We've taken a stand at a student robotics exhibition, and I want a small gantry robot on it that plays Chinese chess against visitors. We need one machine this year and that's all. The visitor sits at one side and plays by hand. The robot moves its own men, works out for itself what the visitor has just moved (no buttons), and takes captured men off the board. Setting out the men for the next game by hand is fine.

It has to stand on a 750 x 750 mm table and stay under 300 mm high so people can watch over the top. One person carries it in, so 12 kg at most. Men should be at least 25 mm across so they can be read from behind the player. A plain move, without a capture, may take ten seconds. A man should land within 3 mm of his point, and the tool should be rated for 50 g. People will put their hands in there, so no axis may press on a hand with more than 140 N, and the head has to stay up when someone hits the stop button. It runs indoors for three days, eight hours a day. The control box is separate and already exists: it gives 24 V and up to 120 W, plus 5 V for sensing.

Try to keep bought parts and material under $600. A small prototype machine shop will build it. There's no money for dies or moulds, and one fitter puts it together, so please don't design anything that needs two people and a surface plate.

The designer's answer:

**What one move asks of the machine**

The longest trip on the board is nine ranks. A plain move is two trips and four vertical strokes. A man 12 mm high has to pass over others of the same height, so I lift him 24 mm. At 200 mm/s, with a ramp of 1 m/s², a 360 mm trip takes 2.0 s. At 30 mm/s a stroke takes 0.8 s. That makes 2 × 2.0 + 4 × 0.8 = 7.2 s.

The loads are tiny: a man weighs about 13 g and the rating is 50 g. The cases that size the parts are a stalled axis with a hand in the way, and a bridge that twists as it is driven.

**Grid pitch against a 750 mm table**

I take a 40 mm pitch and men 33 mm across, which leaves 7 mm between neighbours. If two men each land 3 mm off, they still clear by 1 mm. The machine comes out at about 675 x 630 mm with its drag chain at full reach. A 50 mm pitch would add at least 90 mm to the longer side and overrun the table.

Both level axes travel 398 mm. Across the files the tool reaches 68 mm past the last line, over bare deck behind the board, and captured men are let fall there. The drop is about 7 mm.

**A bridge driven at one end and carried at the other**

A cantilevered bridge would leave the near side quite open, but it loses on play. With 0.16 mm of vertical play across rails 28 mm wide, the near file, 451 mm away, would droop 0.16 / 28 × 451 = 2.6 mm, and a stalled lift would lever on the gliders over the same length. So the near end rides on a bought 12 mm supported rail. The bridge beam then sags only 0.03 mm under a 12 N head at mid-span (I = 16,700 mm⁴, span 534 mm).

Driving both ends would need a second motor or a cross shaft, and the budget argues against either. Driving only the far end costs force. The carriage's gliders are 50 mm apart and the near rail is 534 mm away, so at a friction of 0.2 each newton of drag there costs 1 + 2 × 0.2 × 534 / 50 = 5.3 N at the belt. That is why the near end gets a ball bush and not a plain one. Allowing 2 N for its seals, plus the inertia and weight of roughly 2.8 kg of bridge and head, the belt must pull about 22 N.

**The same belt module twice**

Ball screws and servos would hold position better than this game needs, and they would eat the budget. I use open-loop steppers and 9 mm HTD 3M belts on 16-tooth pulleys. One turn is 48 mm, so full speed is 250 rpm and a full step is 0.24 mm. I rate each belt axis at 35 N, which needs 35 × 7.64 mm = 0.27 N m, half of the motor's 0.55 N m holding torque.

The belt is tensioned to 50 N, so the pulley sees 100 N. On the motor's own bearings that is a 2.15 N m bending moment in a 5 mm shaft. A 695 bearing beyond the pulley takes two thirds of the load and brings the moment down to 0.68 N m.

Each beam is 480 x 28 x 24 mm, milled from 6061 bar. An extrusion needs a die, and milling also holds the rails to the gliders' fit. Four acetal gliders run dry on each. They are cut last, for 0.08 to 0.11 mm of play across a pair. That play lets the bridge swing by 0.11 / 70 × 451 = 0.7 mm either way at the near file.

**A lift that must stay up and must not crush**

A belt or rack would drop the head when the stop button cuts the power. A two-start Tr6 screw with 2 mm lead has a lead angle of 6.6°, against a friction angle of 8.8° at a friction of 0.15, so it holds itself. At 30 mm/s it turns at 900 rpm.

The small stepper is far too strong for this job, so its driver gives it 0.3 A of its 1.3 A, or 0.06 N m. At 42 % screw efficiency the thrust is 2π × 0.06 / 0.002 × 0.42 = 79 N. The slider and tool weigh only about 2.5 N.

The slider runs on a short length of the same rail section, stood upright, with four more of the same gliders. Its stroke is 35 mm.

**Picking up and sensing a wooden man**

Gripper fingers don't fit into a gap that can shrink to 1 mm. Suction needs a pump and a hose through three moving joints. A 24 V holding magnet needs two thin wires. Each man hides a steel disc under 1 mm of maple, and I estimate the pull at 0.96 N or more, over seven times his weight. The magnet floats 4 mm on a light spring, so the pad settles on a man without pressing hard.

An overhead camera under the 300 mm limit would sit at most 275 mm above the board. It would need a view about 90° wide from corner to corner. Instead, each man carries a weak ferrite disc in his underside, and a circuit board under the playing surface has a Hall switch at each of the 90 points.

**Making one of everything**

- **Plates, blocks and beams:** milled from 6061, mostly from two faces, with edge holes drilled in a jig.
- **Brackets:** 2 mm S355, laser cut and bent. The motor cover is 1.5 mm sheet.
- **Base:** 12 mm plywood from the router, about 2.9 kg. The same plate in aluminium would weigh 11.7 kg and use up nearly all of the allowance.
- **Board:** routed ABS, with the grid engraved.
- **Men, bushes and stem:** turned.

**Leads across three moving joints**

One drag chain runs behind the far beam and one beside the bridge. The second has no tray. Its links lock straight, and its lower run starts 21 mm above the men. The magnet's two wires cross the lift in a free loop. Every motor, switch and magnet lead ends in a keyed plug on a junction board behind the far beam, so any of them can be changed without a soldering iron. Six inductive switches, two for each axis, look at steel targets. Two D-sub plugs lead to the control box.

**One fitter, one straight reference**

1. Posts and circuit boards go on the base, then the playing board.
2. Both belt modules are built on the bench. The far one is screwed down from below and becomes the straight reference.
3. The bridge is squared to its carriage by two dowels and set on both guides. The near rail's screws are tightened as the bridge is run along it, so the rail aligns itself.
4. The four end switches of the belt axes are fitted. The column, with its slider and screw, is built on the bench and screwed to its carriage. The lift motor, the lift's switches and the tool follow, then chains and leads.

Belt tension can be reset later by two jack screws at each idler, reached beside the beam.

**Check against the brief**

- **Table 750 x 750 mm:** met, about 675 x 630 mm without loose leads. At full travel the drag chain's loop reaches almost 70 mm past the base on the player's side.
- **Height 300 mm:** met, 240 mm.
- **Mass 12 kg:** met by estimate, about 9 kg.
- **Men 25 mm:** met, 33 mm. Their characters aren't in the model yet and must be drawn before the men can be read.
- **Move in 10 s:** met by calculation, 7.2 s.
- **Landing within 3 mm:** to be tested. I estimate 1.9 mm at the near file.
- **50 g at the tool:** the axes carry it easily. The magnet is to be tested. 50 g needs 0.49 N, and under 1.6 mm of maple my lower estimate would be only 0.4 N. That is why the maple over the disc is 1 mm thick: the pull goes roughly with the inverse square of the gap, so with the 0.1 mm pad it is 0.4 × (1.7 / 1.1)² = 0.96 N. Clean release must be tried too.
- **140 N on a hand:** the belts stall at 0.55 / 0.00764 = 72 N, which meets it. The lift is to be tested, since its 79 N depends on screw friction. At a friction of 0.1, a current of 0.45 A would give about 147 N, so the driver is set to 0.3 A, which gives 147 × 0.3 / 0.45 = 98 N there. The thrust must still be measured and the current trimmed.
- **Head stays up:** to be tested. It holds at a friction of 0.15, but a well-oiled screw could creep. The lift motor is therefore bought with a stated detent torque of at least 0.005 N m: even on a frictionless screw the 2.5 N turn it with only 2.5 × 0.002 / (2π) = 0.0008 N m.
- **Sensing the visitor's move:** to be tested. I expect 13 mT at a switch that needs 7.
- **Captured men:** met for about ten side by side, which at a 40 mm pitch take 9 × 40 = 360 mm of the 398 mm travel. The visitor can lose fifteen before his general, so the control program sets the last five on top of the row. Their tops then lie 15 + 2 × 12 = 39 mm above the table, and the pad reaches down to 34 mm. This has to be tried, and until it works some men must be cleared by hand in a lopsided game, which falls short of the brief. If stacking fails, the bridge, its travel and the base must grow by about 33 mm for a second row.
- **Three days' running:** to be tested. At a move every 30 s it is about 2 km of dry sliding.
- **24 V, 120 W:** the voltage is met. The power is to be tested, as the motors' winding losses aren't known yet. The 5 V is enough: the sensor board draws 0.05 A of the 0.5 A allowed.
- **No dies, one fitter:** no made part needs a die or mould. Assembly by one person is to be tested.
- **$600:** not costed. Open-loop steppers, belts, one bought rail and gliders cut from bar all serve it.

The main trade-offs are the single-sided drive, which turns glider play into error at the near file, and steppers that won't notice a lost step until they home again. A hand in the way can cause one, so this is still open: the control program must home the belt axes after each move and check on the Hall switches that the man has arrived.

**Still open**

- Bought parts and material are still to be costed.
- The men's characters are still to be drawn.
- The control program must still get its homing and its check on the Hall switches after each move.
- The tests named above are still to be made. The second layer of captured men can be tried once the control program runs.

design.py (build123d, millimetres) builds the pieces and their assembly, and ends with product, the parts list, where each made piece names the folder of its shop programs. Its other words: bodies: what moves as one, the first standing still; joins: how the copies of a body hold; joints: a tree, each at 0 in the pose drawn; stops: copies that meet at the end of a range; loops: pins that close a linkage; couples: gears, screws, belts and cables; springs: their two ends; cables: drawn only; order: each copy with the way it comes from, and how far; show: about six seconds of the product at work; yearly: how many are made in a year; spec: the ratings, loads, sizes and flows of such a product; drives: what moves each axis; tools: tool points with their payload; unit: two parts of one bought reducer or screw. Part 1 of 3:

FILE: design.py
"""Tabletop gantry robot that plays Chinese chess.

x runs toward the player, y away from the round rail, z up; the origin lies under the middle of the grid.
The belt modules and the column have axes of their own: u along the beam, v across it, w up from its underside.
"""
import math
from build123d import *


UP, DOWN, RIGHT, LEFT, BACK, FRONT = (0, 0, 1), (0, 0, -1), (1, 0, 0), (-1, 0, 0), (0, 1, 0), (0, -1, 0)
ABOVE, BELOW = (Align.CENTER, Align.CENTER, Align.MIN), (Align.CENTER, Align.CENTER, Align.MAX)
SIDES = (-1, 1)

# Fasteners, by thread size
THREAD_PITCH = {2: 0.4, 3: 0.5, 4: 0.7, 5: 0.8}
CLEARANCE = {2: 2.4, 3: 3.4, 4: 4.5, 5: 5.5}
COUNTERBORE = {2: 4.2, 3: 6, 4: 7.6}
COUNTERSINK = {3: 6.9, 4: 9.1}
SOCKET_KEY = {2: 1.5, 3: 2.5, 4: 3, 5: 4}
CAP_HEAD = {2: 3.8, 3: 5.5, 4: 7, 5: 8.5}  # ISO 4762
BUTTON_HEAD = {3: (5.7, 1.65), 4: (7.6, 2.2)}  # ISO 7380
SUNK_HEAD = {3: 6.72, 4: 8.96}  # ISO 10642
SUNK_BY = {m: (COUNTERSINK[m] - SUNK_HEAD[m]) / 2 for m in SUNK_HEAD}
PAN_HEAD = {2.9: (5.5, 2.41), 3.5: (6.6, 2.9), 4.8: (9.1, 3.98)}
PILOT = {2.9: 2.1, 3: 2.1, 3.5: 2.5, 4.8: 3.5}
NUT = {3: (5.5, 2.4), 8: (13, 4)}  # across flats, height
WASHER = {3: (3.2, 7, 0.5), 4: (4.3, 9, 0.8)}  # ISO 7089
DOWEL_D, DOWEL_L, DOWEL_PRESS, DOWEL_SLIP = 3, 16, 2.98, 3.02  # ISO 8734, and its reamed holes
REAMED_OFF, REAMER_ROOM = 0.2, 0.8
LEAD_IN = 0.3
SHEET_T = 2  # the bent steel brackets

# Base
FOOT_D, FOOT_H, FOOT_INSET = 20, 3, 70  # rubber feet
BASE_X, BASE_Y, BASE_T, BASE_CORNER = (-357, 243), (-261, 339), 12, 2
DECK = FOOT_H + BASE_T
BASE_RECESS, BASE_RECESS_D = 5, 10  # screw heads lie sunk in the underside
NOTCH_X, NOTCH_Y, NOTCH_R = (-336, -290), 302, 4  # room for the X motor

# Playing board and men
GRID, RANKS, FILES = 40, 10, 9
LINE_W, LINE_DEPTH = 1, 0.3
BOARD_L, BOARD_W, BOARD_TOP_T, BOARD_EDGE_R, BOARD_CORNER = 400, 392, 2, 1.5, 2
FRAME_H, FRAME_WALL, FRAME_R = 8, 12, 4  # hollow for the sensors
WIRE_GAP_X, WIRE_GAP_H = (-184, -168), 5
FRAME_SCREWS = [(i * (BOARD_L - FRAME_WALL) / 2, j * 100) for i in SIDES for j in SIDES] + [
    (i * 100, j * (BOARD_W - FRAME_WALL) / 2) for i in SIDES for j in SIDES]
FRAME_PILOT = 2.3
POST_D, POSTS = 10, [(i * GRID, j * 1.5 * GRID) for i in (-3, -1, 1, 3) for j in SIDES]  # carry the top
POST_SPIGOT_D, POST_SPIGOT_L, POST_SEAT = 6, 8, 6.1  # stands in the base
BOARD_TOP = DECK + FRAME_H + BOARD_TOP_T
PCB_L, PCB_W, PCB_T, PCB_LIFT, PCB_HOLE, PCB_POST_HOLE = 372, 340, 1.6, 3, 3.2, 11  # a Hall switch under each point
PCB_SCREWS = [(i * GRID, j * GRID) for i in (-4, 0, 4) for j in (-3.5, 0.5, 3.5)]
PCB_PLUGS = (-120, -80)  # x of the rank plug and the file plug at the far edge
MAN_D, MAN_H, MAN_TOP_R, MAN_FOOT_R = 33, 12, 4, 3
DISC_D, DISC_T, MAN_SKIN = 20, 1.5, 1  # the tool pulls this steel with 0.96 N or more; 50 g needs 0.49, and a skin of 1.6 would leave 0.4
# Isotropic ferrite of 0.22 T, south pole down: 13 mT at a Hall switch that needs 7. A man carried 24 above another shifts him only
# below a friction of 0.11, and one set down against another below 0.14; maple on ABS has 0.3.
FERRITE_D, FERRITE_T, FERRITE_POCKET, GLUE_GAP = 25, 2, 2.3, 0.2
CANNON, CANNON_TO = (4, 1), (4, 7)  # rank, file
BLACK = [CANNON, (2, 7), *[(0, j) for j in range(FILES)], *[(3, j) for j in range(0, FILES, 2)]]
RED = [*[(9, j) for j in range(FILES) if j != 7], (6, 0), (7, 1), (6, 2), (6, 4), (7, 4), (5, 6), (7, 6), (6, 8)]

# Beam: two rails on top, and underneath a channel in which the belt returns.
BEAM_L, BEAM_W, BEAM_H = 480, 28, 24
RAIL_W, RAIL_H, RAIL_LEAD_IN = 5, 4.5, 0.5
WAIST_W, WAIST_H = 22, 15  # the grooves under the rails
FLUTE_DEPTH, FLUTE_W = 2, (8.5, 10.9)  # on the bridge it grips the lead of the end switch, which is 0.2 thicker
BELT_WAY, CHANNEL_H = 12, 11
PORTS, PORT_TAP, PORT_HOLE = [(s * 10, 4) for s in SIDES], 14, 4.3  # v, w of the M4 end screws
SADDLE_U, SHELF_MIDDLE, FIXING_V, FIXING_TAP = 22, 151, 9.5, 7.5  # M4 in the underside
FIXINGS = [(u, s * FIXING_V) for u in (SADDLE_U, SHELF_MIDDLE, BEAM_L - SADDLE_U) for s in SIDES]
COLUMN_GROOVE = (6.2, 2)  # wide, deep: down the column's back

# HTD 3M belt, 9 wide, on pulleys of 16 teeth
BELT_PITCH, BELT_W, BELT_TEETH, PULLEY_TEETH = 3, 9, 357, 16
BELT_BACK, BELT_LAND, BELT_TOOTH, BELT_TIP, BELT_ROOT = 0.8, 0.38, 1.15, 0.9, 2
BELT_PHASE = 0.5  # from the top of the drive pulley to the next tooth
PITCH_R = PULLEY_TEETH * BELT_PITCH / (2 * math.pi)
CENTRES = (BELT_TEETH - PULLEY_TEETH) * BELT_PITCH / 2
PULLEY_U, PULLEY_W = -21, 16.5
PULLEY_GROOVE, PULLEY_FACE, FLANGE_D, FLANGE_T, HUB_D, HUB_L = 1.28, 10.3, 18, 1.2, 12, 7
IDLER_U, IDLER_L = PULLEY_U + CENTRES - BEAM_L, 13
SMALL_BEARING, INNER_RING_D, BEARING_SEAT = (4, 9, 4), 5.6, 8.99  # 684, pressed into N7
SHAFT_BEARING, SHAFT_RING_D, SHAFT_BEARING_SEAT = (5, 13, 4), 7.6, 12.99  # 695 at the motor shaft's end: takes two thirds of the belt's pull

# NEMA 17 steppers
MOTOR_S, MOTOR_CHAMFER, MOTOR_PILOT, MOTOR_PILOT_H = 42.3, 4.5, 22, 2
MOTOR_HOLES, MOTOR_TAP = [(i * 15.5, j * 15.5) for i in SIDES for j in SIDES], 4.5
BELT_MOTOR_L, BELT_SHAFT_L, LIFT_MOTOR_L, LIFT_SHAFT_L = 48, 35, 34, 12
FRONT_CAP, REAR_CAP, SHAFT_D, SHAFT_FLAT, FLAT_START, PLUG_L = 8, 9, 5, 2, 3, 4
ROTOR_D, AIR_GAP, ROTOR_TEETH, YOKE_D, POLES, POLE_W = 22, 0.1, 50, 35, 8, 3.6
COIL_R, COIL_T = (13, 16.5), 1.9
MOTOR_BEARING = (5, 16, 5)  # 625
MOTOR_PLATE_T, PILOT_SEAT, COVER_HOLES, COVER_TAP = 6, MOTOR_PILOT + 0.1, (-4, 4), 6
PILOT_DEPTH, SPIGOT_D, SPIGOT_H, SPIGOT_BORE = 2.5, 18.97, 2, 14  # the plate centres the motor in the drive block

# End blocks
BLOCK_W, BLOCK_H, DRIVE_L, IDLER_BLOCK_L, POCKET_R = 42, 33, 38, 26, 3
SEAM_IN, SEAM_W, SEAM_DEPTH = 8.5, 1, 0.3  # across the top, in from the outer end
PULLEY_ROOM, PULLEY_ROOM_END, SHAFT_BEARING_V, SHAFT_ROOM = 19, -7, -12, (10, -16)  # three steps of one bore, by diameter and end
WAY_ROOF, WAY_R, DRIVE_WAY_END = 26.2, 3.5, -31.5  # both blocks are open underneath, so that the belt is laid in sight
KEY_HOLE, KEY_V = 3, PULLEY_FACE / 2 + FLANGE_T + HUB_L / 2  # over the pulley's set screws
PLATE_SCREWS, PLATE_SCREW_SUNK = [(-12, 29), (-30, 29), (-34, 11.5)], 4.5  # u, w
DRIVE_FEET, DRIVE_DOWELS, DOWEL_DEPTH = [(-16, -16.5), (-28, -16.5)], [(-9, -16.5), (-35, -16.5)], 6  # u, v
IDLER_WAY, IDLER_WAY_END, IDLER_SPOT, IDLER_SPOT_D = 14, 23.5, (13, 2), 4
# The idler's axle lies in two bushes that slide in slots. A jack screw seats in each bush's groove and tightens the belt
AXLE_L, AXLE_BORE, AXLE_BUSH_D, AXLE_BUSH_L, AXLE_NOSE, AXLE_BORE_DEPTH = 24, 4.05, 7, 14, 0.8, 5.8
TENSION, TENSION_SLOT, JACK_V, JACK_SCREW_L, JACK_GROOVE_D, JACK_GROOVE_W = 3, 7.05, 17, 8, 5.4, 3.2
BUFFER_D, BUFFER_H, BUFFER_W = 6, 4, 30

# Carriage and gliders
CARRIAGE_L, CARRIAGE_W, CARRIAGE_UNDER, CARRIAGE_TOP = 70, 54, 27, 37
CARRIAGE_HOLES = [(i * 25, s * 20) for i in (-1, 0, 1) for s in SIDES]
CARRIAGE_SEAT, CARRIAGE_RELIEF = (10.4, 1.05), (7.6, 4)  # for the flange of the lead screw's bearing, and for its clip
# Each glider stands against a milled shoulder, which sets its play and takes its side load
GLIDER_L, GLIDER_OUT, GLIDER_V, GLIDER_HOLES, GLIDER_PLAY, GLIDER_SCREW_L = 20, 24.5, 20, (-6, 6), 0.08, 20
GLIDER_SIDE_PLAY = 0.05  # keeps the bridge square; the gliders are cut last, to the finished rails and shoulders, for 0.08 to 0.11 across a pair
GLIDER_IN, GLIDER_UNDER = WAIST_W / 2 + 0.2, WAIST_H + 0.2
CLAMP_L, CLAMP_W, CLAMP_T, CLAMP_TEETH, CLAMP_POCKET = 38, 17.4, 3.2, 12, 1.3
CLAMP_SCREWS, CLAMP_SCREW_SUNK = [(i * 13, s * 6.7) for i in SIDES for s in SIDES], 4.5
CLAMP_TOP, PAD_UNDER = PULLEY_W + PITCH_R - BELT_LAND, PULLEY_W + PITCH_R + BELT_BACK
CAP_T, CAP_H, CAP_HOLES, CAP_CORNER = 2, 7, (-15.5, 15.5), 0.5
FLAG_U, FLAG_H, FLAG_T, FLAG_W, FLAG_HOLES, FLAG_TARGET = (-17, 91), 7, 1.5, 30, (-12.5, 12.5), 87
VANE_U, VANE_H, VANE_T = (-CARRIAGE_L / 2, 18), 12, 1.5  # the steel that the home switches of X and Y see
SIDE_TAP, GLIDER_TAP = 7.5, 9.5

# Where the modules lie, and where their carriages stand
X_START, X_LINE, X_CARRIAGE = -292, 291, 221
SADDLE_T = 6
BRIDGE_X, BRIDGE_Z = X_START + X_CARRIAGE, DECK + CARRIAGE_TOP + SADDLE_T
Y_START, Y_CARRIAGE = 269, 389
HEAD_Y, HEAD_Z = Y_START - Y_CARRIAGE, BRIDGE_Z + CARRIAGE_TOP
STROKE_END = CARRIAGE_L / 2 + CAP_T + BUFFER_H

# SBR12 supported rail with an SBR12UU block
RAIL_Y, RAIL_X, RAIL_D, RAIL_CENTRE, RAIL_FOOT, RAIL_FOOT_T = -243, (-364, 246), 12, 22.5, 32, 4
RAIL_SCREWS = [(RAIL_X[0] + 30 + 115 * k, s * 11) for k in range(5) for s in SIDES]
RAIL_TIES, RAIL_TIE_Z = [RAIL_X[0] + 55 + 100 * k for k in range(6)], 6  # hold the shaft on its support
RUNNER_L, RUNNER_W, RUNNER_H, RUNNER_TOP, BUSH_D, RUNNER_TAP = 39, 40, 27.6, 40, 21, 11
RUNNER_HOLES = [(i * 13, s * 14) for i in SIDES for s in SIDES]
ANGLE_L, ANGLE_H, ANGLE_T = 28, 35, BRIDGE_Z - DECK - RUNNER_TOP  # the bridge's near foot
FOOT_SCREW_U = Y_START - BEAM_L - IDLER_BLOCK_L - RAIL_Y + RUNNER_HOLES[1][1]
FILLET_TOE = 15

# Saddle, about the middle of the X carriage
SADDLE_X, SADDLE_Y, SADDLE_STEP = (-49, BEAM_W / 2), (-50, CARRIAGE_W / 2), -24  # the slanted edge clears the X motor
SADDLE_SCREWS = CARRIAGE_HOLES[:2] + CARRIAGE_HOLES[3:4]
# Screws from below into drive block and beam, and two dowels that square the bridge: through the saddle, into carriage and drive block
SADDLE_SUNK, SADDLE_FIXINGS, SADDLE_DOWELS = ([(v, Y_START - X_LINE - u) for u, v in points] for points in (DRIVE_FEET, FIXINGS[:2], DRIVE_DOWELS))

# M8 x 1 proximity switches and their brackets
SWITCH_D, SWITCH_L, SWITCH_HOLE, BOOT_D, BOOT_L = 8, 26, 8.2, 6, 8
BRACKET_W, BRACKET_H, BRACKET_FOOT, BRACKET_CORNER = 24, 57, 33, 1.5
# How far each face stands out from its sheet; the nuts set it. Every target is steel, seen for sure at 1.6: the gaps are 0.85 to the
# motor cover, 1 to the X vane, 0.7 to the flag's screw and 1 to the Y vane. Each switch trips 3 to 10 before its buffer.
SWITCH_OUT = (6, 17.5, 6.8, 18.5)
LAMP_D, LAMP_H, LAMP_BACK = 2.5, 0.4, 22
BRACKET_HOLES, BRACKET_LOW, BRACKET_HIGH, BRACKET_OVAL = (15, 27), 30, 45, 12
X_FAR_SWITCH, X_HOME_SWITCH = (210, 261), (-279, BASE_Y[1])
SADDLE_TAPS = [(SADDLE_X[0] + x, -36) for x in BRACKET_HOLES]

# Drag chains: the fixed pin, the bend's radius, the links, and the moving pin along the chain from the fixed one
LINK_PITCH, LINK_W, LINK_H, LINK_INSIDE, LINK_CHEEK, LINK_BAR, LINK_PIN, LINK_BEND = 15, 15, 11, 10, 1.2, 1.5, 3, 40
LINK_PLAY, LINK_FLOOR_W, LINK_WINDOW = 0.1, 9.6, (5.5, 6.6)  # the floor is the back stop
END_L, END_T, END_HOLES = 23, 2.5, (11, 19)
X_CHAIN_PIN, X_CHAIN = (55, 325, DECK + LINK_H / 2), (28, 23, -29)
Y_CHAIN_PIN, Y_CHAIN = (-113, 105, BRIDGE_Z + LINK_H / 2), (22.5, 29, 263)
SHELF_V, SHELF_U, SHELF_T, SHELF_SCREWS = (-51, BEAM_W / 2), (SHELF_MIDDLE - 12, SHELF_MIDDLE + 12), 3, FIXINGS[2:4]
SHELF_HOLES = [(Y_START - Y_CHAIN_PIN[1] - x, Y_CHAIN_PIN[0] - BRIDGE_X) for x in END_HOLES]

# Cover of the Y motor, about the drive end of the bridge
COVER_T, COVER_V, COVER_HALF, COVER_HEM, COVER_END = 1.5, (21, 71), 22.4, -3, -65
COVER_TAB, COVER_TAB_V = 20, BEAM_W / 2 - 1
COVER_TONGUE_U, COVER_TONGUE_V = -48, 92  # carries the end of the X chain, clear of the motor's socket
COVER_UNDER, COVER_FLANGE = PULLEY_W + MOTOR_S / 2, DECK + LINK_H + 2 * X_CHAIN[0] - BRIDGE_Z
COVER_SCREWS = [(PULLEY_U + u, (BEAM_W + MOTOR_PLATE_T) / 2) for u in COVER_HOLES]
COVER_CHAIN_HOLES = [(Y_START - X_CHAIN_PIN[1], X_CHAIN_PIN[0] + X_CHAIN[2] - x - BRIDGE_X) for x in END_HOLES]

# Head, about the lead screw's axis on top of the Y carriage
SCREW_W, COLUMN_L = 30, 101
HEAD_PLATE_X, HEAD_PLATE_T, PLATE_CORNER = (-31, CARRIAGE_W / 2), 4, 2
HEAD_SCREWS = [(v, u) for u, v in CARRIAGE_HOLES if u]
COLUMN_SCREWS = [(w - SCREW_W, v) for v, w in PORTS]
TOP_PLATE_X, TOP_PLATE_W, TOP_PLATE_T, TOP_PLATE_SUNK = (-31, 21), 42, 6, {3: 3.2, 4: 4.2}
TOP_PLATE_Z = HEAD_PLATE_T + COLUMN_L
STOP_POST, STOP_POST_L = (8, 16), 18
LEAD_D, LEAD_PITCH, COUPLING_D, COUPLING_L, COUPLING_Z, COUPLING_SCREWS = 6, 2, 14, 18, 90, (3.5, 12.5)  # Tr6 x 2 P1: two starts, core 4.7
# The screw's bearing is an F684, whose flange lies between head plate and carriage; its inner ring lies between a shoulder and a clip
BEARING_FLANGE_D, BEARING_FLANGE_T, JOURNAL, JOURNAL_TAIL = 10.3, 1, 3.99, 1.5
SPOT_FACE = 12.5  # round the screw's foot
LEAD_NUT_D, LEAD_NUT_L, LEAD_FLANGE, LEAD_NUT_HOLES = 8, 10, (22, 9, 3), (-8, 8)
LEAD_NUT_SEAT = LEAD_NUT_D + 0.1
SLIDER_L, SLIDER_W, SLIDER_FACE, SLIDER_U = 48, 52, 43.5, 40
SLIDER_RIB, SLIDER_RIB_UNDER, SLIDER_GROOVE, SLIDER_GROOVE_DEPTH = 13, 24.6, (10, 15), 3
SLIDER_TOP_GROOVE, SLIDER_TOP_DEPTH = (30, 34), 1.5
SLIDER_CAP_UNDER, SLIDER_CAP_HOLES, SLIDER_CAP_W = 15, (-14, 2), 30.5
WAFER_HEAD = (10, 2)  # of the front cap's steel screws, which the Z switches see at 0.8
TOOL_SCREW_U, TOOL_SCREWS = -14, (-9.5, 9.5)
EAR_X, EAR_Y, EAR_H, EAR_SWITCH_FACE = 7, (-43, 18), 23, -30.8
# The upper switch is home, 3 under the stop post, and the pick's depth is counted from it. The lower one opens as the pad meets a man,
# 3 over the head plate: it tells on an input of its own that the tool is down, and the controller allows 2 more.
UPPER_EAR_Z, UPPER_SWITCH_Z, LOWER_SWITCH_Z, LOWER_SCREW_Z = 56, 67, 12, 12.5
EAR_SCREWS = [(-SCREW_W, 0, z) for z in (LOWER_SCREW_Z, UPPER_EAR_Z + EAR_H / 2)]
LOWER_EAR_TOP = BRIDGE_Z + LINK_H + 2 * Y_CHAIN[0] + SHEET_T - HEAD_Z
EAR_FLANGE_X, EAR_FLANGE_Y, EAR_STEP_Y, EAR_STEP_Z, EAR_RELIEF = -50, (-34, -12), -37, 4.5, 5
EAR_CHAIN_HOLES = [(Y_CHAIN_PIN[0] - BRIDGE_X, Y_CHAIN_PIN[1] - Y_CHAIN[2] + x - HEAD_Y) for x in END_HOLES]

# Tool, about the middle of its two screws on the slider's face
TOOL_W, TOOL_ARM_H, TOOL_X, TOOL_LEG, TOOL_FLOOR, TOOL_TAB, TOOL_CORNER = 40, 18, 37.5, 20, -41, 4, 6
TOOL_HOLES = [(TOOL_X, 0, 4), *[(TOOL_X + x, z, 2.5) for x, z in ((6, 0), (-6, 0), (0, 6), (0, -6))],
              (TOOL_X - 15, 0, 3), (TOOL_X - 27, 0, 3), (TOOL_X, -15, 3), (TOOL_X, -30, 3)]  # x, z, diameter
BUSH_BORE, BUSH_L, BUSH_FLANGE_D, BUSH_FLANGE_T, BUSH_CHAMFER, BUSH_RELIEF = 4, 12, 12, 2, 0.6, (6.6, 1.6)
STEM_D, STEM_COLLAR_D, STEM_COLLAR_L, STEM_THREAD_L, STEM_RELIEF, STEM_TAIL = 3.95, 5.5, 13, 5, (2.2, 1), 3
CLIP_GROOVE, CLIP_WAY, CLIP_D, CLIP_T = 3.2, 0.65, 7, 0.6  # DIN 6799
FLOAT, SPRING_D, SPRING_WIRE, SPRING_COILS, SPRING_FREE = 4, 7, 0.5, 8, 22
SPRING_L = STEM_COLLAR_L + FLOAT
STEM_GROOVE = SPRING_L + BUSH_FLANGE_T + BUSH_L
# The pad is a film, as it adds to the magnet's gap. The coil is wired so that its core's face is a south pole, which the man's ferrite helps
MAGNET_D, MAGNET_H, PAD_S, PAD_T, PAD_CORNER = 20, 15, 21, 0.1, 1

# D-sub connectors: y of the middle, distance of the fixing holes, contacts
PLUG_X, POWER_PLUG, SIGNAL_PLUG, STANDOFF_L = -346, (-90, 33.3, 15), (6.5, 47, 25), 20
DSUB_W, DSUB_T, DSUB_SHELL, JACK_L, HOOD_W, HOOD_H, HOOD_SHOULDER = 12.5, 1, 7.9, 5, 15, (32, 27), 15
PLUG_POSTS = [(PLUG_X, y + s * holes / 2) for y, holes, _ in (POWER_PLUG, SIGNAL_PLUG) for s in SIDES]
FLAT_CABLE, FLAT_CABLE_W, FLAT_CABLE_T = [(-306, -113), (-306, -13), (-344, 65), (-344, 300)], 25, 1
CUP_PITCH, CUP_ROW, CUP_END = 1.385, 1.42, 8

# Junction board behind the X beam, into which every lead is plugged
JUNCTION_AT, JUNCTION_L, JUNCTION_W, JUNCTION_ROW, JUNCTION_PLUG_H, XH_PITCH = (-68, 328.5), 132, 20, 4.5, 9.8, 2.5
JUNCTION_HOLES = [(x, -JUNCTION_ROW) for x in (-62, -18, 22, 62)]
# The JST XH sockets, by x of the middle and ways: for the flat cable in the near row, for the leads in the far row
INLETS = {"motors": (-41, 12), "signals": (42, 7)}
OUTLETS = {"X motor": (-55, 4), "Y motor": (-41, 4), "Z motor": (-27, 4), "X home": (-14, 3), "X end": (-2.5, 3), "Y home": (9, 3), "Y end": (20.5, 3),
           "Z home": (32, 3), "Z down": (43.5, 3), "magnet": (54, 2)}
JUNCTION_SCREWS = [(JUNCTION_AT[0] + x, JUNCTION_AT[1] + y) for x, y in JUNCTION_HOLES]

# Holes in the base: x, y
BASE_BOLTS = {4: [(X_START + u, X_LINE + v) for u, v in FIXINGS], 3: PLUG_POSTS + FRAME_SCREWS}
BRACKET_SCREWS = [(X_FAR_SWITCH[0], X_FAR_SWITCH[1] - BRACKET_HOLES[1]), *[(X_HOME_SWITCH[0], X_HOME_SWITCH[1] - y) for y in BRACKET_HOLES]]
CHAIN_SCREWS = [(X_CHAIN_PIN[0] - x, X_CHAIN_PIN[1]) for x in END_HOLES]
BASE_PILOTS = {2.9: PCB_SCREWS + JUNCTION_SCREWS + CHAIN_SCREWS, 3.5: [(x, RAIL_Y + y) for x, y in RAIL_SCREWS], 4.8: BRACKET_SCREWS}


# Features that many pieces share

def about(size):
    return -size / 2, size / 2


def at(point, way=UP):
    """A place at point whose z looks along way."""
    return Plane(origin=point, z_dir=way).location


def level(points, z):
    return [(x, y, z) for x, y in points]


def grid_point(rank, file):
    return (rank - (RANKS - 1) / 2) * GRID, (file - (FILES - 1) / 2) * GRID


def block(x, y, z, mode=Mode.ADD):
    with Locations((x[0], y[0], z[0])):
        Box(x[1] - x[0], y[1] - y[0], z[1] - z[0], align=(Align.MIN,) * 3, mode=mode)


def rod(d, z, mode=Mode.ADD):
    with Locations((0, 0, z[0])):
        Cylinder(d / 2, z[1] - z[0], align=ABOVE, mode=mode)


def drill(points, way, d, depth):
    """Holes from points on a face that looks along way."""
    with Locations(*[at(p, way) for p in points]):
        Cylinder(d / 2, depth, align=BELOW, mode=Mode.SUBTRACT)


def tap(points, way, m, depth):
    """Blind threads, drilled two pitches deeper."""
    drill(points, way, m, depth)
    drill(points, way, m - THREAD_PITCH[m], depth + 2 * THREAD_PITCH[m])


def countersink(points, way, d, hole):
    with Locations(*[at(p, way) for p in points]):
        Cone(hole / 2, d / 2, (d - hole) / 2, align=BELOW, mode=Mode.SUBTRACT)


def bent(points, t):
    """The section of a sheet whose middle runs through points, bent at an inside radius of one thickness."""
    with BuildSketch() as section:
        with BuildLine():
            FilletPolyline(points, radius=1.5 * t)
        trace(line_width=t)
    return section.sketch


def turned(points):
    """A half section (radius, z) to revolve about z."""
    with BuildSketch(Plane.XZ) as section:
        Polygon(*points, align=None)
    return section.sketch


def plate(x, y, corner):
    with BuildSketch() as outline:
        with Locations((sum(x) / 2, sum(y) / 2)):
            RectangleRounded(x[1] - x[0], y[1] - y[0], corner)
    return outline.sketch


def hexagon(flats):
    with BuildSketch() as outline:
        RegularPolygon(flats / 2, 6, major_radius=False)
    return outline.sketch


def motor_square(cut=MOTOR_CHAMFER):
    with BuildSketch() as outline:
        Rectangle(MOTOR_S, MOTOR_S)
        chamfer(outline.vertices(), cut)
    return outline.sketch


# Base, board and men

def base_outline():
    with BuildSketch() as outline:
        add(plate(BASE_X, BASE_Y, BASE_CORNER))
        add(plate(NOTCH_X, (NOTCH_Y, BASE_Y[1] + 2 * NOTCH_R), NOTCH_R), mode=Mode.SUBTRACT)
    return outline.sketch


def make_base():
    with BuildPart() as base:
        extrude(base_outline(), BASE_T)
        for m, points in BASE_BOLTS.items():
            drill(level(points, 0), DOWN, CLEARANCE[m], BASE_T)
            drill(level(points, 0), DOWN, BASE_RECESS_D, BASE_RECESS)
        for d, points in BASE_PILOTS.items():
            drill(level(points, 0), DOWN, PILOT[d], BASE_T)
        drill(level(POSTS, 0), DOWN, POST_SEAT, BASE_T)
    return base.part


def grid_lines():
    """Ranks, files that stop at the river, and the crosses of the two palaces."""
    last, river = RANKS - 1, RANKS // 2
    lines = [((i, 0), (i, FILES - 1)) for i in range(RANKS)] + [((0, j), (last, j)) for j in (0, FILES - 1)]
    lines += [((a, j), (b, j)) for a, b in ((0, river - 1), (river, last)) for j in range(1, FILES - 1)]
    lines += [((i, 4 - s), (i + 2, 4 + s)) for i in (0, last - 2) for s in SIDES]
    return [(grid_point(*a), grid_point(*b)) for a, b in lines]


def make_board_top():
    with BuildPart() as top:
        extrude(plate(about(BOARD_L), about(BOARD_W), BOARD_CORNER), BOARD_TOP_T)
        fillet(top.edges().group_by(Axis.Z)[-1], BOARD_EDGE_R)
        with BuildSketch(Plane.XY.offset(BOARD_TOP_T)):
            for a, b in grid_lines():
                SlotCenterPoint(((a[0] + b[0]) / 2, (a[1] + b[1]) / 2), b, LINE_W)
        extrude(amount=-LINE_DEPTH, mode=Mode.SUBTRACT)
    return top.part


def make_board_frame():
    with BuildPart() as frame:
        with BuildSketch():
            RectangleRounded(BOARD_L, BOARD_W, BOARD_CORNER)
            RectangleRounded(BOARD_L - 2 * FRAME_WALL, BOARD_W - 2 * FRAME_WALL, FRAME_R, mode=Mode.SUBTRACT)
        extrude(amount=FRAME_H)
        block(WIRE_GAP_X, (BOARD_W / 2 - FRAME_WALL, BOARD_W / 2), (0, WIRE_GAP_H), Mode.SUBTRACT)
        drill(level(FRAME_SCREWS, 0), DOWN, FRAME_PILOT, FRAME_H)
    return frame.part


def make_board_post():
    with BuildPart() as post:
        rod(POST_D, (0, FRAME_H))
        rod(POST_SPIGOT_D, (-POST_SPIGOT_L, 0))
        chamfer([post.edges().sort_by(Axis.Z)[k] for k in (0, -1)], LEAD_IN)
    return post.part


def make_sensor_board():
    with BuildPart() as board:
        block(about(PCB_L), about(PCB_W), (0, PCB_T))
        drill(level(PCB_SCREWS, 0), DOWN, PCB_HOLE, PCB_T)
        drill(level(POSTS, 0), DOWN, PCB_POST_HOLE, PCB_T)
    return board.part


def make_junction_board():
    with BuildPart() as board:
        block(about(JUNCTION_L), about(JUNCTION_W), (0, PCB_T))
        drill(level(JUNCTION_HOLES, 0), DOWN, PCB_HOLE, PCB_T)
    return board.part


def make_chessman():
    with BuildPart() as man:
        rod(MAN_D, (0, MAN_H))
        fillet(man.edges().sort_by(Axis.Z)[-1], MAN_TOP_R)
        fillet(man.edges().sort_by(Axis.Z)[0], MAN_FOOT_R)
        rod(DISC_D + GLUE_GAP, (0, MAN_H - MAN_SKIN), Mode.SUBTRACT)
        rod(FERRITE_D + GLUE_GAP, (0, FERRITE_POCKET), Mode.SUBTRACT)
    return man.part


def make_chessman_disc():
    with BuildPart() as disc:
        rod(DISC_D, (0, DISC_T))
    return disc.part


# Belt module

def guide_outline(length):
    with BuildSketch() as outline:
        with Locations((length / 2, 0)):
            Rectangle(length, BEAM_W)
        chamfer(outline.vertices(), RAIL_LEAD_IN)
    return outline.sketch


def guide(length, groove):
    """The bar of beam and column, with its rails, its end threads and a groove (wide, deep) in its underside."""
    whole, side, floor = (0, length), BEAM_W / 2, BEAM_H - RAIL_H
    extrude(guide_outline(length), BEAM_H)
    with BuildSketch(Plane.XZ) as flank:
        with Locations((length / 2, BEAM_H / 2)):
            Rectangle(length, BEAM_H)
        chamfer(flank.vertices().group_by(Axis.Y)[-1], RAIL_LEAD_IN)
    extrude(flank.sketch, BEAM_W, both=True, mode=Mode.INTERSECT)
    block(whole, about(BEAM_W - 2 * RAIL_W), (floor, BEAM_H), Mode.SUBTRACT)
    for s in SIDES:
        block(whole, sorted((s * WAIST_W / 2, s * side)), (WAIST_H, floor), Mode.SUBTRACT)
        block(whole, sorted((s * (side - FLUTE_DEPTH), s * side)), FLUTE_W, Mode.SUBTRACT)
    block(whole, about(groove[0]), (0, groove[1]), Mode.SUBTRACT)
    tap([(0, v, w) for v, w in PORTS], LEFT, 4, PORT_TAP)
    tap([(length, v, w) for v, w in PORTS], RIGHT, 4, PORT_TAP)


def make_beam():
    with BuildPart() as beam:
        guide(BEAM_L, (BELT_WAY, CHANNEL_H))
        tap(level(FIXINGS, 0), DOWN, 4, FIXING_TAP)
    return beam.part


def column_taps():
    return [(z - HEAD_PLATE_T, 0, COLUMN_GROOVE[1]) for _, _, z in EAR_SCREWS]


def make_column():
    with BuildPart() as column:
        guide(COLUMN_L, COLUMN_GROOVE)
        tap(column_taps(), DOWN, 4, FIXING_TAP)
    return column.part


def belt_way(end, width):
    """The outline of a block's pocket, which runs out of the face toward the beam."""
    return plate(sorted((end, -math.copysign(2 * WAY_R, end))), about(width), WAY_R)


def seam(u):
    block((u - SEAM_W / 2, u + SEAM_W / 2), about(BLOCK_W), (BLOCK_H - SEAM_DEPTH, BLOCK_H), Mode.SUBTRACT)


def make_drive_block():
    centre = [(PULLEY_U, BEAM_W / 2, PULLEY_W)]
    with BuildPart() as drive:
        block((-DRIVE_L, 0), (-BLOCK_W / 2, BEAM_W / 2), (0, BLOCK_H))
        for d, end in (PULLEY_ROOM, PULLEY_ROOM_END), (SHAFT_BEARING_SEAT, SHAFT_BEARING_V), SHAFT_ROOM:
            drill(centre, BACK, d, BEAM_W / 2 - end)
        countersink(centre, BACK, PULLEY_ROOM + 2 * LEAD_IN, PULLEY_ROOM)
        countersink([(PULLEY_U, PULLEY_ROOM_END, PULLEY_W)], BACK, SHAFT_BEARING_SEAT + 2 * LEAD_IN, SHAFT_BEARING_SEAT)
        extrude(belt_way(DRIVE_WAY_END, BELT_WAY), WAY_ROOF, mode=Mode.SUBTRACT)
        drill([(PULLEY_U, KEY_V, BLOCK_H)], UP, KEY_HOLE, BLOCK_H - PULLEY_W)
        drill([(0, v, w) for v, w in PORTS], RIGHT, PORT_HOLE, DRIVE_L)
        heads = [(u, -BLOCK_W / 2, w) for u, w in PLATE_SCREWS]
        drill(heads, FRONT, CLEARANCE[3], BLOCK_W)
        drill(heads, FRONT, COUNTERBORE[3], PLATE_SCREW_SUNK)
        tap(level(DRIVE_FEET, 0), DOWN, 4, FIXING_TAP)
        drill(level(DRIVE_DOWELS, 0), DOWN, DOWEL_SLIP, DOWEL_DEPTH)
        drill(level(DRIVE_DOWELS, 0), DOWN, DOWEL_D - REAMED_OFF, DOWEL_DEPTH + REAMER_ROOM)
        seam(SEAM_IN - DRIVE_L)
    return drive.part


def tension_slot():
    with BuildSketch(Plane.XZ) as slot:
        with Locations((IDLER_U, PULLEY_W)):
            SlotCenterToCenter(TENSION, TENSION_SLOT)
    return slot.sketch


def make_idler_block():
    with BuildPart() as idler:
        block((0, IDLER_BLOCK_L), about(BLOCK_W), (0, BLOCK_H))
        extrude(belt_way(IDLER_WAY_END, IDLER_WAY), WAY_ROOF, mode=Mode.SUBTRACT)
        extrude(tension_slot(), BLOCK_W, both=True, mode=Mode.SUBTRACT)
        drill([(0, s * JACK_V, PULLEY_W) for s in SIDES], LEFT, 3, IDLER_U)
        drill([(0, v, w) for v, w in PORTS], LEFT, PORT_HOLE, IDLER_BLOCK_L)
        drill([(*IDLER_SPOT, BLOCK_H)], UP, IDLER_SPOT_D, SEAM_DEPTH)
        seam(IDLER_BLOCK_L - SEAM_IN)
    return idler.part


def motor_plate_taps():
    return [(u - PULLEY_U, w - PULLEY_W) for u, w in PLATE_SCREWS]


def make_motor_plate():
    """The NEMA 17 face lies on z = 0: pilot 22, four holes on a 31 square."""
    with BuildPart() as mount:
        extrude(motor_square(), MOTOR_PLATE_T)
        rod(SPIGOT_D, (MOTOR_PLATE_T, MOTOR_PLATE_T + SPIGOT_H))
        rod(SPIGOT_BORE, (0, MOTOR_PLATE_T + SPIGOT_H), Mode.SUBTRACT)
        rod(PILOT_SEAT, (0, PILOT_DEPTH), Mode.SUBTRACT)
        countersink([(0, 0, 0)], DOWN, PILOT_SEAT + 2 * LEAD_IN, PILOT_SEAT)
        drill(level(MOTOR_HOLES, 0), DOWN, CLEARANCE[3], MOTOR_PLATE_T)
        countersink(level(MOTOR_HOLES, MOTOR_PLATE_T), UP, COUNTERSINK[3], CLEARANCE[3])
        drill(level(motor_plate_taps(), 0), DOWN, 3, MOTOR_PLATE_T)
        tap([(u, MOTOR_S / 2, MOTOR_PLATE_T / 2) for u in COVER_HOLES], BACK, 3, COVER_TAP)
    return mount.part


def jack_groove():
    middle = JACK_V - IDLER_L / 2
    return middle - JACK_GROOVE_W / 2, middle + JACK_GROOVE_W / 2


def make_axle_bush():
    """Its nose, on z = 0, touches the inner ring of the idler's bearing."""
    with BuildPart() as bush:
        rod(AXLE_BUSH_D, (AXLE_NOSE, AXLE_BUSH_L))
        chamfer(bush.edges().sort_by(Axis.Z)[0], LEAD_IN)
        rod(INNER_RING_D, (0, AXLE_NOSE))
        rod(AXLE_BUSH_D, jack_groove(), Mode.SUBTRACT)
        rod(JACK_GROOVE_D, jack_groove())
        rod(AXLE_BORE, (0, AXLE_BORE_DEPTH), Mode.SUBTRACT)
    return bush.part


def glider_places(length):
    return [Location((i * (length - GLIDER_L) / 2, 0, 0), (0, 0, turn)) for i in SIDES for turn in (0, 180)]


def glider_holes(length):
    return [(i * (length - GLIDER_L) / 2 + u, s * GLIDER_V) for i in SIDES for s in SIDES for u in GLIDER_HOLES]


def make_glider():
    with BuildPart() as glider:
        block(about(GLIDER_L), (GLIDER_IN, GLIDER_OUT), (GLIDER_UNDER, CARRIAGE_UNDER))
        block(about(GLIDER_L), (0, BEAM_W / 2 + GLIDER_SIDE_PLAY), (BEAM_H - RAIL_H - GLIDER_PLAY, BEAM_H + GLIDER_PLAY), Mode.SUBTRACT)
        drill([(u, GLIDER_V, CARRIAGE_UNDER) for u in GLIDER_HOLES], UP, CLEARANCE[3], CARRIAGE_UNDER)
    return glider.part


def shoulders(length, width, under):
    for s in SIDES:
        block(about(length), sorted((s * GLIDER_OUT, s * width / 2)), (under, CARRIAGE_UNDER))


def make_carriage_plate():
    with BuildPart() as carriage:
        block(about(CARRIAGE_L), about(CARRIAGE_W), (CARRIAGE_UNDER, CARRIAGE_TOP))
        block(about(CLAMP_L), about(CLAMP_W), (PAD_UNDER, CARRIAGE_UNDER))  # bears on the belt's back
        shoulders(CARRIAGE_L, CARRIAGE_W, PAD_UNDER)
        drill(level(CARRIAGE_HOLES, CARRIAGE_TOP), UP, 4, CARRIAGE_TOP)
        drill(level(SADDLE_DOWELS, CARRIAGE_TOP), UP, DOWEL_SLIP, CARRIAGE_TOP)
        drill(level(glider_holes(CARRIAGE_L), CARRIAGE_TOP), UP, 3, CARRIAGE_TOP)
        drill(level(CLAMP_SCREWS, CARRIAGE_TOP), UP, CLEARANCE[2], CARRIAGE_TOP)
        drill(level(CLAMP_SCREWS, CARRIAGE_TOP), UP, COUNTERBORE[2], CLAMP_SCREW_SUNK)
        for recess in CARRIAGE_SEAT, CARRIAGE_RELIEF:
            drill([(0, 0, CARRIAGE_TOP)], UP, *recess)
        for s in SIDES:
            tap([(s * CARRIAGE_L / 2, v, CARRIAGE_UNDER + CAP_H / 2) for v in CAP_HOLES], (s, 0, 0), 3, SIDE_TAP)
            tap([(u, s * CARRIAGE_W / 2, FLAG_W) for u in FLAG_HOLES], (0, s, 0), 3, SIDE_TAP)
    return carriage.part


def make_belt_clamp():
    with BuildPart() as clamp:
        block(about(CLAMP_L), about(CLAMP_W), (-CLAMP_T, 0))
        with BuildSketch():
            with GridLocations(BELT_PITCH, 0, CLAMP_TEETH, 1):
                SlotCenterToCenter(BELT_W, BELT_ROOT, rotation=90)
        extrude(amount=-CLAMP_POCKET, mode=Mode.SUBTRACT)
        drill(level(CLAMP_SCREWS, 0), UP, 2, CLAMP_T)
    return clamp.part


def make_carriage_cap():
    with BuildPart() as cap:
        extrude(plate(about(CARRIAGE_W), about(CAP_H), CAP_CORNER), CAP_T)
        drill([(v, 0, 0) for v in CAP_HOLES], DOWN, CLEARANCE[3], CAP_T)
    return cap.part


def make_switch_vane():
    with BuildPart() as vane:
        extrude(plate(VANE_U, about(VANE_H), CAP_CORNER), VANE_T)
        drill([(u, 0, 0) for u in FLAG_HOLES], DOWN, CLEARANCE[3], VANE_T)
    return vane.part


# Bridge

def saddle_outline():
    (left, right), (near, far), step = SADDLE_X, SADDLE_Y, -CARRIAGE_L / 2
    with BuildSketch() as outline:
        Polygon((left, near), (right, near), (right, far), (step, far), (left, SADDLE_STEP), align=None)
        fillet(outline.vertices(), PLATE_CORNER)
    return outline.sketch


def make_saddle():
    with BuildPart() as saddle:
        extrude(saddle_outline(), SADDLE_T)
        drill(level(SADDLE_SCREWS + SADDLE_SUNK + SADDLE_FIXINGS, 0), DOWN, CLEARANCE[4], SADDLE_T)
        countersink(level(SADDLE_SUNK, 0), DOWN, COUNTERSINK[4], CLEARANCE[4])
        drill(level(SADDLE_TAPS, 0), DOWN, 5, SADDLE_T)
        drill(level(SADDLE_DOWELS, 0), DOWN, DOWEL_PRESS, SADDLE_T)
    return saddle.part


def bridge_foot_holes():
    return [(FOOT_SCREW_U, v, ANGLE_T) for v, s in RUNNER_HOLES if s > 0], [(ANGLE_T, v, w + ANGLE_T) for v, w in PORTS]


def make_bridge_foot():
    floor, upright = bridge_foot_holes()
    with BuildPart() as foot:
        block((0, ANGLE_L), about(BLOCK_W), (0, ANGLE_T))
        block((0, ANGLE_T), about(BLOCK_W), (0, ANGLE_H))
        drill(floor, UP, CLEARANCE[5], ANGLE_T)
        drill(upright, RIGHT, CLEARANCE[4], ANGLE_T)
    return foot.part


def make_foot_fillet():
    """The glue that stiffens the foot: it runs over the top of the angle and round the screw heads."""
    with BuildPart() as glue:
        with BuildSketch(Plane.XZ):
            with BuildLine():
                Polyline((0, ANGLE_H + 2), (0, ANGLE_H), (ANGLE_T, ANGLE_H), (ANGLE_T, ANGLE_T), (FILLET_TOE, ANGLE_T))
                Spline((FILLET_TOE, ANGLE_T), (FILLET_TOE - 1, 8), (9, 14), (6, 24), (7, ANGLE_H - 3), (4, ANGLE_H + 2), (0, ANGLE_H + 2))
            make_face()
        extrude(amount=BLOCK_W / 2, both=True)
        drill(bridge_foot_holes()[1], LEFT, CAP_HEAD[4], 4)
        edge = RUNNER_HOLES[-1][0] + BRACKET_HOLES[1] - BRACKET_FOOT
        block((FOOT_SCREW_U - BRACKET_W / 2, ANGLE_L), (edge, BLOCK_W), (0, ANGLE_T + SHEET_T), Mode.SUBTRACT)
    return glue.part


def make_switch_bracket():
    middle = SHEET_T / 2
    with BuildPart() as bracket:
        extrude(Plane.XZ * bent([(BRACKET_FOOT, middle), (middle, middle), (middle, BRACKET_H)], SHEET_T), BRACKET_W / 2, both=True)
        fillet(bracket.edges().filter_by(Axis.Z).group_by(Axis.X)[-1] + bracket.edges().filter_by(Axis.X).group_by(Axis.Z)[-1], BRACKET_CORNER)
        drill([(x, 0, 0) for x in BRACKET_HOLES], DOWN, CLEARANCE[5], SHEET_T)
        with BuildSketch(Plane.YZ):
            with Locations((0, BRACKET_LOW)):
                Circle(SWITCH_HOLE / 2)
            with Locations((0, BRACKET_HIGH)):
                SlotOverall(BRACKET_OVAL, SWITCH_HOLE)
        extrude(amount=SHEET_T, mode=Mode.SUBTRACT)
    return bracket.part


def make_motor_cover():
    near, far, top, flange = PULLEY_U + COVER_HALF, PULLEY_U - COVER_HALF, COVER_UNDER + COVER_T / 2, COVER_FLANGE + COVER_T / 2
    section = bent([(near, COVER_HEM), (near, top), (far, top), (far, flange), (COVER_END, flange)], COVER_T)
    with BuildPart() as cover:
        extrude(Plane.XZ.offset(-COVER_V[0]) * section, COVER_V[1] - COVER_V[0], dir=BACK)
        block((PULLEY_U - COVER_TAB / 2, PULLEY_U + COVER_TAB / 2), (COVER_TAB_V, COVER_V[0]), (COVER_UNDER, COVER_UNDER + COVER_T))
        block((COVER_END, COVER_TONGUE_U), (COVER_V[1], COVER_TONGUE_V), (COVER_FLANGE, COVER_FLANGE + COVER_T))
        drill(level(COVER_SCREWS, COVER_UNDER), DOWN, CLEARANCE[3], COVER_T)
        drill(level(COVER_CHAIN_HOLES, COVER_FLANGE), DOWN, CLEARANCE[3], COVER_T)
    return cover.part


def make_chain_shelf():
    with BuildPart() as shelf:
        extrude(plate(SHELF_U, SHELF_V, PLATE_CORNER), SHELF_T)
        drill(level(SHELF_SCREWS, 0), DOWN, CLEARANCE[4], SHELF_T)
        drill(level(SHELF_HOLES, 0), DOWN, CLEARANCE[3], SHELF_T)
    return shelf.part


def make_home_flag():
    with BuildPart() as flag:
        extrude(plate(FLAG_U, about(FLAG_H), CAP_CORNER), FLAG_T)
        drill([(u, 0, 0) for u in (*FLAG_HOLES, FLAG_TARGET)], DOWN, CLEARANCE[3], FLAG_T)
    return flag.part


# Head

def make_head_plate():
    with BuildPart() as head:
        extrude(plate(HEAD_PLATE_X, about(CARRIAGE_L), PLATE_CORNER), HEAD_PLATE_T)
        drill(level(HEAD_SCREWS + COLUMN_SCREWS, 0), DOWN, CLEARANCE[4], HEAD_PLATE_T)
        countersink(level(HEAD_SCREWS, HEAD_PLATE_T), UP, COUNTERSINK[4], CLEARANCE[4])
        countersink(level(COLUMN_SCREWS, 0), DOWN, COUNTERSINK[4], CLEARANCE[4])
        drill([(0, 0, 0)], DOWN, BEARING_SEAT, HEAD_PLATE_T)  # N7 seat of an F684 bearing
        countersink([(0, 0, 0)], DOWN, BEARING_SEAT + 2 * LEAD_IN, BEARING_SEAT)
        rod(SPOT_FACE, (SMALL_BEARING[2] - BEARING_FLANGE_T, HEAD_PLATE_T), Mode.SUBTRACT)
    return head.part


def make_top_plate():
    """The NEMA 17 face lies on top: pilot 22, four holes on a 31 square."""
    with BuildPart() as top:
        extrude(plate(TOP_PLATE_X, about(TOP_PLATE_W), PLATE_CORNER), TOP_PLATE_T)
        drill([(0, 0, 0)], DOWN, PILOT_SEAT, TOP_PLATE_T)
        countersink([(0, 0, TOP_PLATE_T)], UP, PILOT_SEAT + 2 * LEAD_IN, PILOT_SEAT)
        drill(level([*MOTOR_HOLES, STOP_POST], 0), DOWN, CLEARANCE[3], TOP_PLATE_T)
        drill(level(MOTOR_HOLES, 0), DOWN, COUNTERBORE[3], TOP_PLATE_SUNK[3])
        countersink(level([STOP_POST], TOP_PLATE_T), UP, COUNTERSINK[3], CLEARANCE[3])
        drill(level(COLUMN_SCREWS, 0), DOWN, CLEARANCE[4], TOP_PLATE_T)
        drill(level(COLUMN_SCREWS, TOP_PLATE_T), UP, COUNTERBORE[4], TOP_PLATE_SUNK[4])
    return top.part


def lead_nut_pocket():
    """v and w of the step in the slider's top that takes the nut's flange"""
    return about(LEAD_FLANGE[0] + 1), (SLIDER_RIB_UNDER - 2 * POCKET_R, SCREW_W + LEAD_FLANGE[1] / 2 + 0.5)

def make_slider():
    end = SLIDER_L / 2
    with BuildPart() as slider:
        block(about(SLIDER_L), about(SLIDER_W), (CARRIAGE_UNDER, SLIDER_FACE))
        block(about(SLIDER_L), about(SLIDER_RIB), (SLIDER_RIB_UNDER, CARRIAGE_UNDER))
        shoulders(SLIDER_L, SLIDER_W, SLIDER_RIB_UNDER)
        block(SLIDER_GROOVE, about(SLIDER_W), (SLIDER_FACE - SLIDER_GROOVE_DEPTH, SLIDER_FACE), Mode.SUBTRACT)
        block((end - SLIDER_TOP_DEPTH, end), about(SLIDER_W), SLIDER_TOP_GROOVE, Mode.SUBTRACT)
        extrude(Plane.YZ.offset(end) * plate(*lead_nut_pocket(), POCKET_R), -LEAD_FLANGE[2], mode=Mode.SUBTRACT)
        drill([(end, 0, SCREW_W)], RIGHT, LEAD_NUT_SEAT, SLIDER_L)
        tap([(end - LEAD_FLANGE[2], v, SCREW_W) for v in LEAD_NUT_HOLES], RIGHT, 3, SIDE_TAP)
        tap(level(glider_holes(SLIDER_L), CARRIAGE_UNDER), DOWN, 3, GLIDER_TAP)
        tap([(TOOL_SCREW_U, v, SLIDER_FACE) for v in TOOL_SCREWS], UP, 3, SIDE_TAP)
        for s in SIDES:
            tap([(u, s * SLIDER_W / 2, SLIDER_CAP_W) for u in SLIDER_CAP_HOLES], (0, s, 0), 4, SIDE_TAP)
    return slider.part


def make_slider_cap():
    with BuildPart() as cap:
        extrude(plate(about(SLIDER_L), (SLIDER_CAP_UNDER, SLIDER_FACE), CAP_CORNER), CAP_T)
        drill([(u, SLIDER_CAP_W, 0) for u in SLIDER_CAP_HOLES], DOWN, CLEARANCE[4], CAP_T)
    return cap.part


def ear(under, screw_z, switch_z):
    """An angle round the column's back, with a hole for its screw and one for a switch."""
    x, y = -SCREW_W - SHEET_T / 2, EAR_Y[0] + SHEET_T / 2
    extrude(Plane.XY.offset(under) * bent([(x, EAR_Y[1]), (x, y), (EAR_X, y)], SHEET_T), EAR_H, dir=UP)
    drill([(-SCREW_W, 0, screw_z)], RIGHT, CLEARANCE[4], SHEET_T)
    drill([(0, EAR_Y[0], switch_z)], FRONT, SWITCH_HOLE, SHEET_T)


def make_upper_head_bracket():
    with BuildPart() as bracket:
        ear(UPPER_EAR_Z, UPPER_EAR_Z + EAR_H / 2, UPPER_SWITCH_Z)
    return bracket.part


def make_lower_head_bracket():
    under, root, back = LOWER_EAR_TOP - EAR_H, LOWER_EAR_TOP - EAR_RELIEF, (-SCREW_W - SHEET_T, -SCREW_W)
    x, z = sum(back) / 2, LOWER_EAR_TOP - SHEET_T / 2
    with BuildPart() as bracket:
        ear(under, LOWER_SCREW_Z, LOWER_SWITCH_Z)
        block(back, (EAR_STEP_Y, EAR_Y[1]), (under, EAR_STEP_Z), Mode.SUBTRACT)  # clears the head plate
        block(back, (EAR_FLANGE_Y[0] - SHEET_T, EAR_FLANGE_Y[1] + SHEET_T), (root, LOWER_EAR_TOP), Mode.SUBTRACT)
        flange = bent([(x, root), (x, z), (EAR_FLANGE_X, z)], SHEET_T)  # carries the end of the Y chain
        extrude(Plane.XZ.offset(-EAR_FLANGE_Y[0]) * flange, EAR_FLANGE_Y[1] - EAR_FLANGE_Y[0], dir=BACK)
        drill(level(EAR_CHAIN_HOLES, LOWER_EAR_TOP), UP, CLEARANCE[3], SHEET_T)
    return bracket.part


# Tool

def make_tool_bracket():
    y, z, leg, past = (TOOL_W - SHEET_T) / 2, TOOL_FLOOR + SHEET_T / 2, (TOOL_X - TOOL_LEG / 2, TOOL_X + TOOL_LEG / 2), 3 * SHEET_T
    with BuildPart() as bracket:
        with BuildSketch(*[Plane.XZ.offset(s * y) for s in SIDES]) as cheek:
            Polygon((past, -TOOL_ARM_H / 2), (leg[0], -TOOL_ARM_H / 2), (leg[0], TOOL_FLOOR + past), (leg[1], TOOL_FLOOR + past),
                    (leg[1], TOOL_ARM_H / 2), (past, TOOL_ARM_H / 2), align=None)
            fillet(cheek.vertices().group_by(Axis.X)[-1].sort_by(Axis.Y)[-1], TOOL_CORNER)
            for x, height, d in TOOL_HOLES:
                with Locations((x, height)):
                    Circle(d / 2, mode=Mode.SUBTRACT)
        extrude(amount=SHEET_T / 2, both=True)
        extrude(Plane.YZ.offset(leg[0]) * bent([(-y, TOOL_FLOOR + past), (-y, z), (y, z), (y, TOOL_FLOOR + past)], SHEET_T), TOOL_LEG, dir=RIGHT)
        for s in SIDES:
            extrude(bent([(past, s * y), (SHEET_T / 2, s * y), (SHEET_T / 2, s * TOOL_TAB)], SHEET_T), TOOL_ARM_H / 2, both=True)
        drill([(0, v, 0) for v in TOOL_SCREWS], LEFT, CLEARANCE[3], SHEET_T)
        drill([(TOOL_X, 0, TOOL_FLOOR)], DOWN, SWITCH_HOLE, SHEET_T)
    return bracket.part


def make_tool_bush():
    with BuildPart() as bush:
        rod(SWITCH_D, (0, BUSH_L))  # M8 x 1
        chamfer(bush.edges().sort_by(Axis.Z)[-1], BUSH_CHAMFER)
        rod(SWITCH_D, (0, BUSH_RELIEF[1]), Mode.SUBTRACT)
        rod(BUSH_RELIEF[0], (0, BUSH_RELIEF[1]))
        rod(BUSH_FLANGE_D, (-BUSH_FLANGE_T, 0))
        rod(BUSH_BORE, (-BUSH_FLANGE_T, BUSH_L), Mode.SUBTRACT)
        countersink([(0, 0, BUSH_L)], UP, BUSH_BORE + 2 * LEAD_IN, BUSH_BORE)
    return bush.part


def make_tool_stem():
    with BuildPart() as stem:
        rod(STEM_D, (0, STEM_GROOVE + STEM_TAIL))
        rod(3, (-STEM_THREAD_L, -STEM_RELIEF[1]))  # M3, into the magnet
        rod(STEM_RELIEF[0], (-STEM_RELIEF[1], 0))
        chamfer([stem.edges().sort_by(Axis.Z)[k] for k in (0, -1)], LEAD_IN)
        rod(STEM_COLLAR_D, (0, STEM_COLLAR_L))
        groove = STEM_GROOVE, STEM_GROOVE + CLIP_WAY
        rod(STEM_D, groove, Mode.SUBTRACT)
        rod(CLIP_GROOVE, groove)
    return stem.part


def make_tool_spring():
    with BuildPart() as spring:
        rod(SPRING_D, (0, SPRING_L))
        rod(SPRING_D - 2 * SPRING_WIRE, (0, SPRING_L), Mode.SUBTRACT)
    return spring.part


def make_magnet_pad():
    with BuildPart() as pad:
        extrude(plate(about(PAD_S), about(PAD_S), PAD_CORNER), PAD_T)
    return pad.part


# Bought: fasteners

def shank(m, length):
    revolve(turned([(0, 0), (0, -length), (0.38 * m, -length), (m / 2, 0.12 * m - length), (m / 2, 0)]), Axis.Z)


def socket(key, top, depth):
    extrude(Plane.XY.offset(top) * hexagon(key), -depth, mode=Mode.SUBTRACT)


def cross_recess(d, top):
    for size in (about(d), about(d / 4)), (about(d / 4), about(d)):
        block(*size, (top - d / 2, top), Mode.SUBTRACT)


def make_cap_screw(m, length):
    with BuildPart() as screw:
        rod(CAP_HEAD[m], (0, m))
        chamfer(screw.edges().sort_by(Axis.Z)[-1], m / 10)
        shank(m, length)
        socket(SOCKET_KEY[m], m, 0.55 * m)
    return screw.part


def make_washer_screw(m, length):
    _, d, t = WASHER[m]
    with BuildPart() as screw:
        rod(d, (0, t))
        with Locations((0, 0, t)):
            add(make_cap_screw(m, length))
    return screw.part


def make_wafer_screw(m, length):
    with BuildPart() as screw:
        rod(WAFER_HEAD[0], (0, WAFER_HEAD[1]))
        chamfer(screw.edges().sort_by(Axis.Z)[-1], LEAD_IN)
        shank(m, length)
        socket(m / 2 + 0.5, WAFER_HEAD[1], m / 3)
    return screw.part


def make_jack_screw():
    with BuildPart() as screw:
        shank(3, JACK_SCREW_L)
        socket(1.5, 0, 2)
    return screw.part


def make_pin(d, length):
    with BuildPart() as pin:
        rod(d, (0, length))
        chamfer(pin.edges().filter_by(GeomType.CIRCLE), d / 10)
    return pin.part


def dome(d, h):
    revolve(turned([(0, 0), (d / 2, 0), (d / 2, 0.3 * h), (0.42 * d, 0.7 * h), (0.27 * d, h), (0, h)]), Axis.Z)


def make_button_screw(m, length):
    with BuildPart() as screw:
        dome(*BUTTON_HEAD[m])
        shank(m, length)
        socket(m / 2 + 0.5, BUTTON_HEAD[m][1], m / 3)
    return screw.part


def make_sunk_screw(m, length):
    with BuildPart() as screw:
        revolve(turned([(0, 0), (0, -SUNK_HEAD[m] / 2), (SUNK_HEAD[m] / 2, 0)]), Axis.Z)
        shank(m, length)
        socket(m / 2 + 0.5, 0, 0.4 * m)
    return screw.part


def make_tapping_screw(d, length):
    with BuildPart() as screw:
        dome(*PAN_HEAD[d])
        revolve(turned([(0, 0), (0, -length), (0.1 * d, -length), (d / 2, 0.8 * d - length), (d / 2, 0)]), Axis.Z)
        cross_recess(0.9 * d, PAN_HEAD[d][1])
    return screw.part
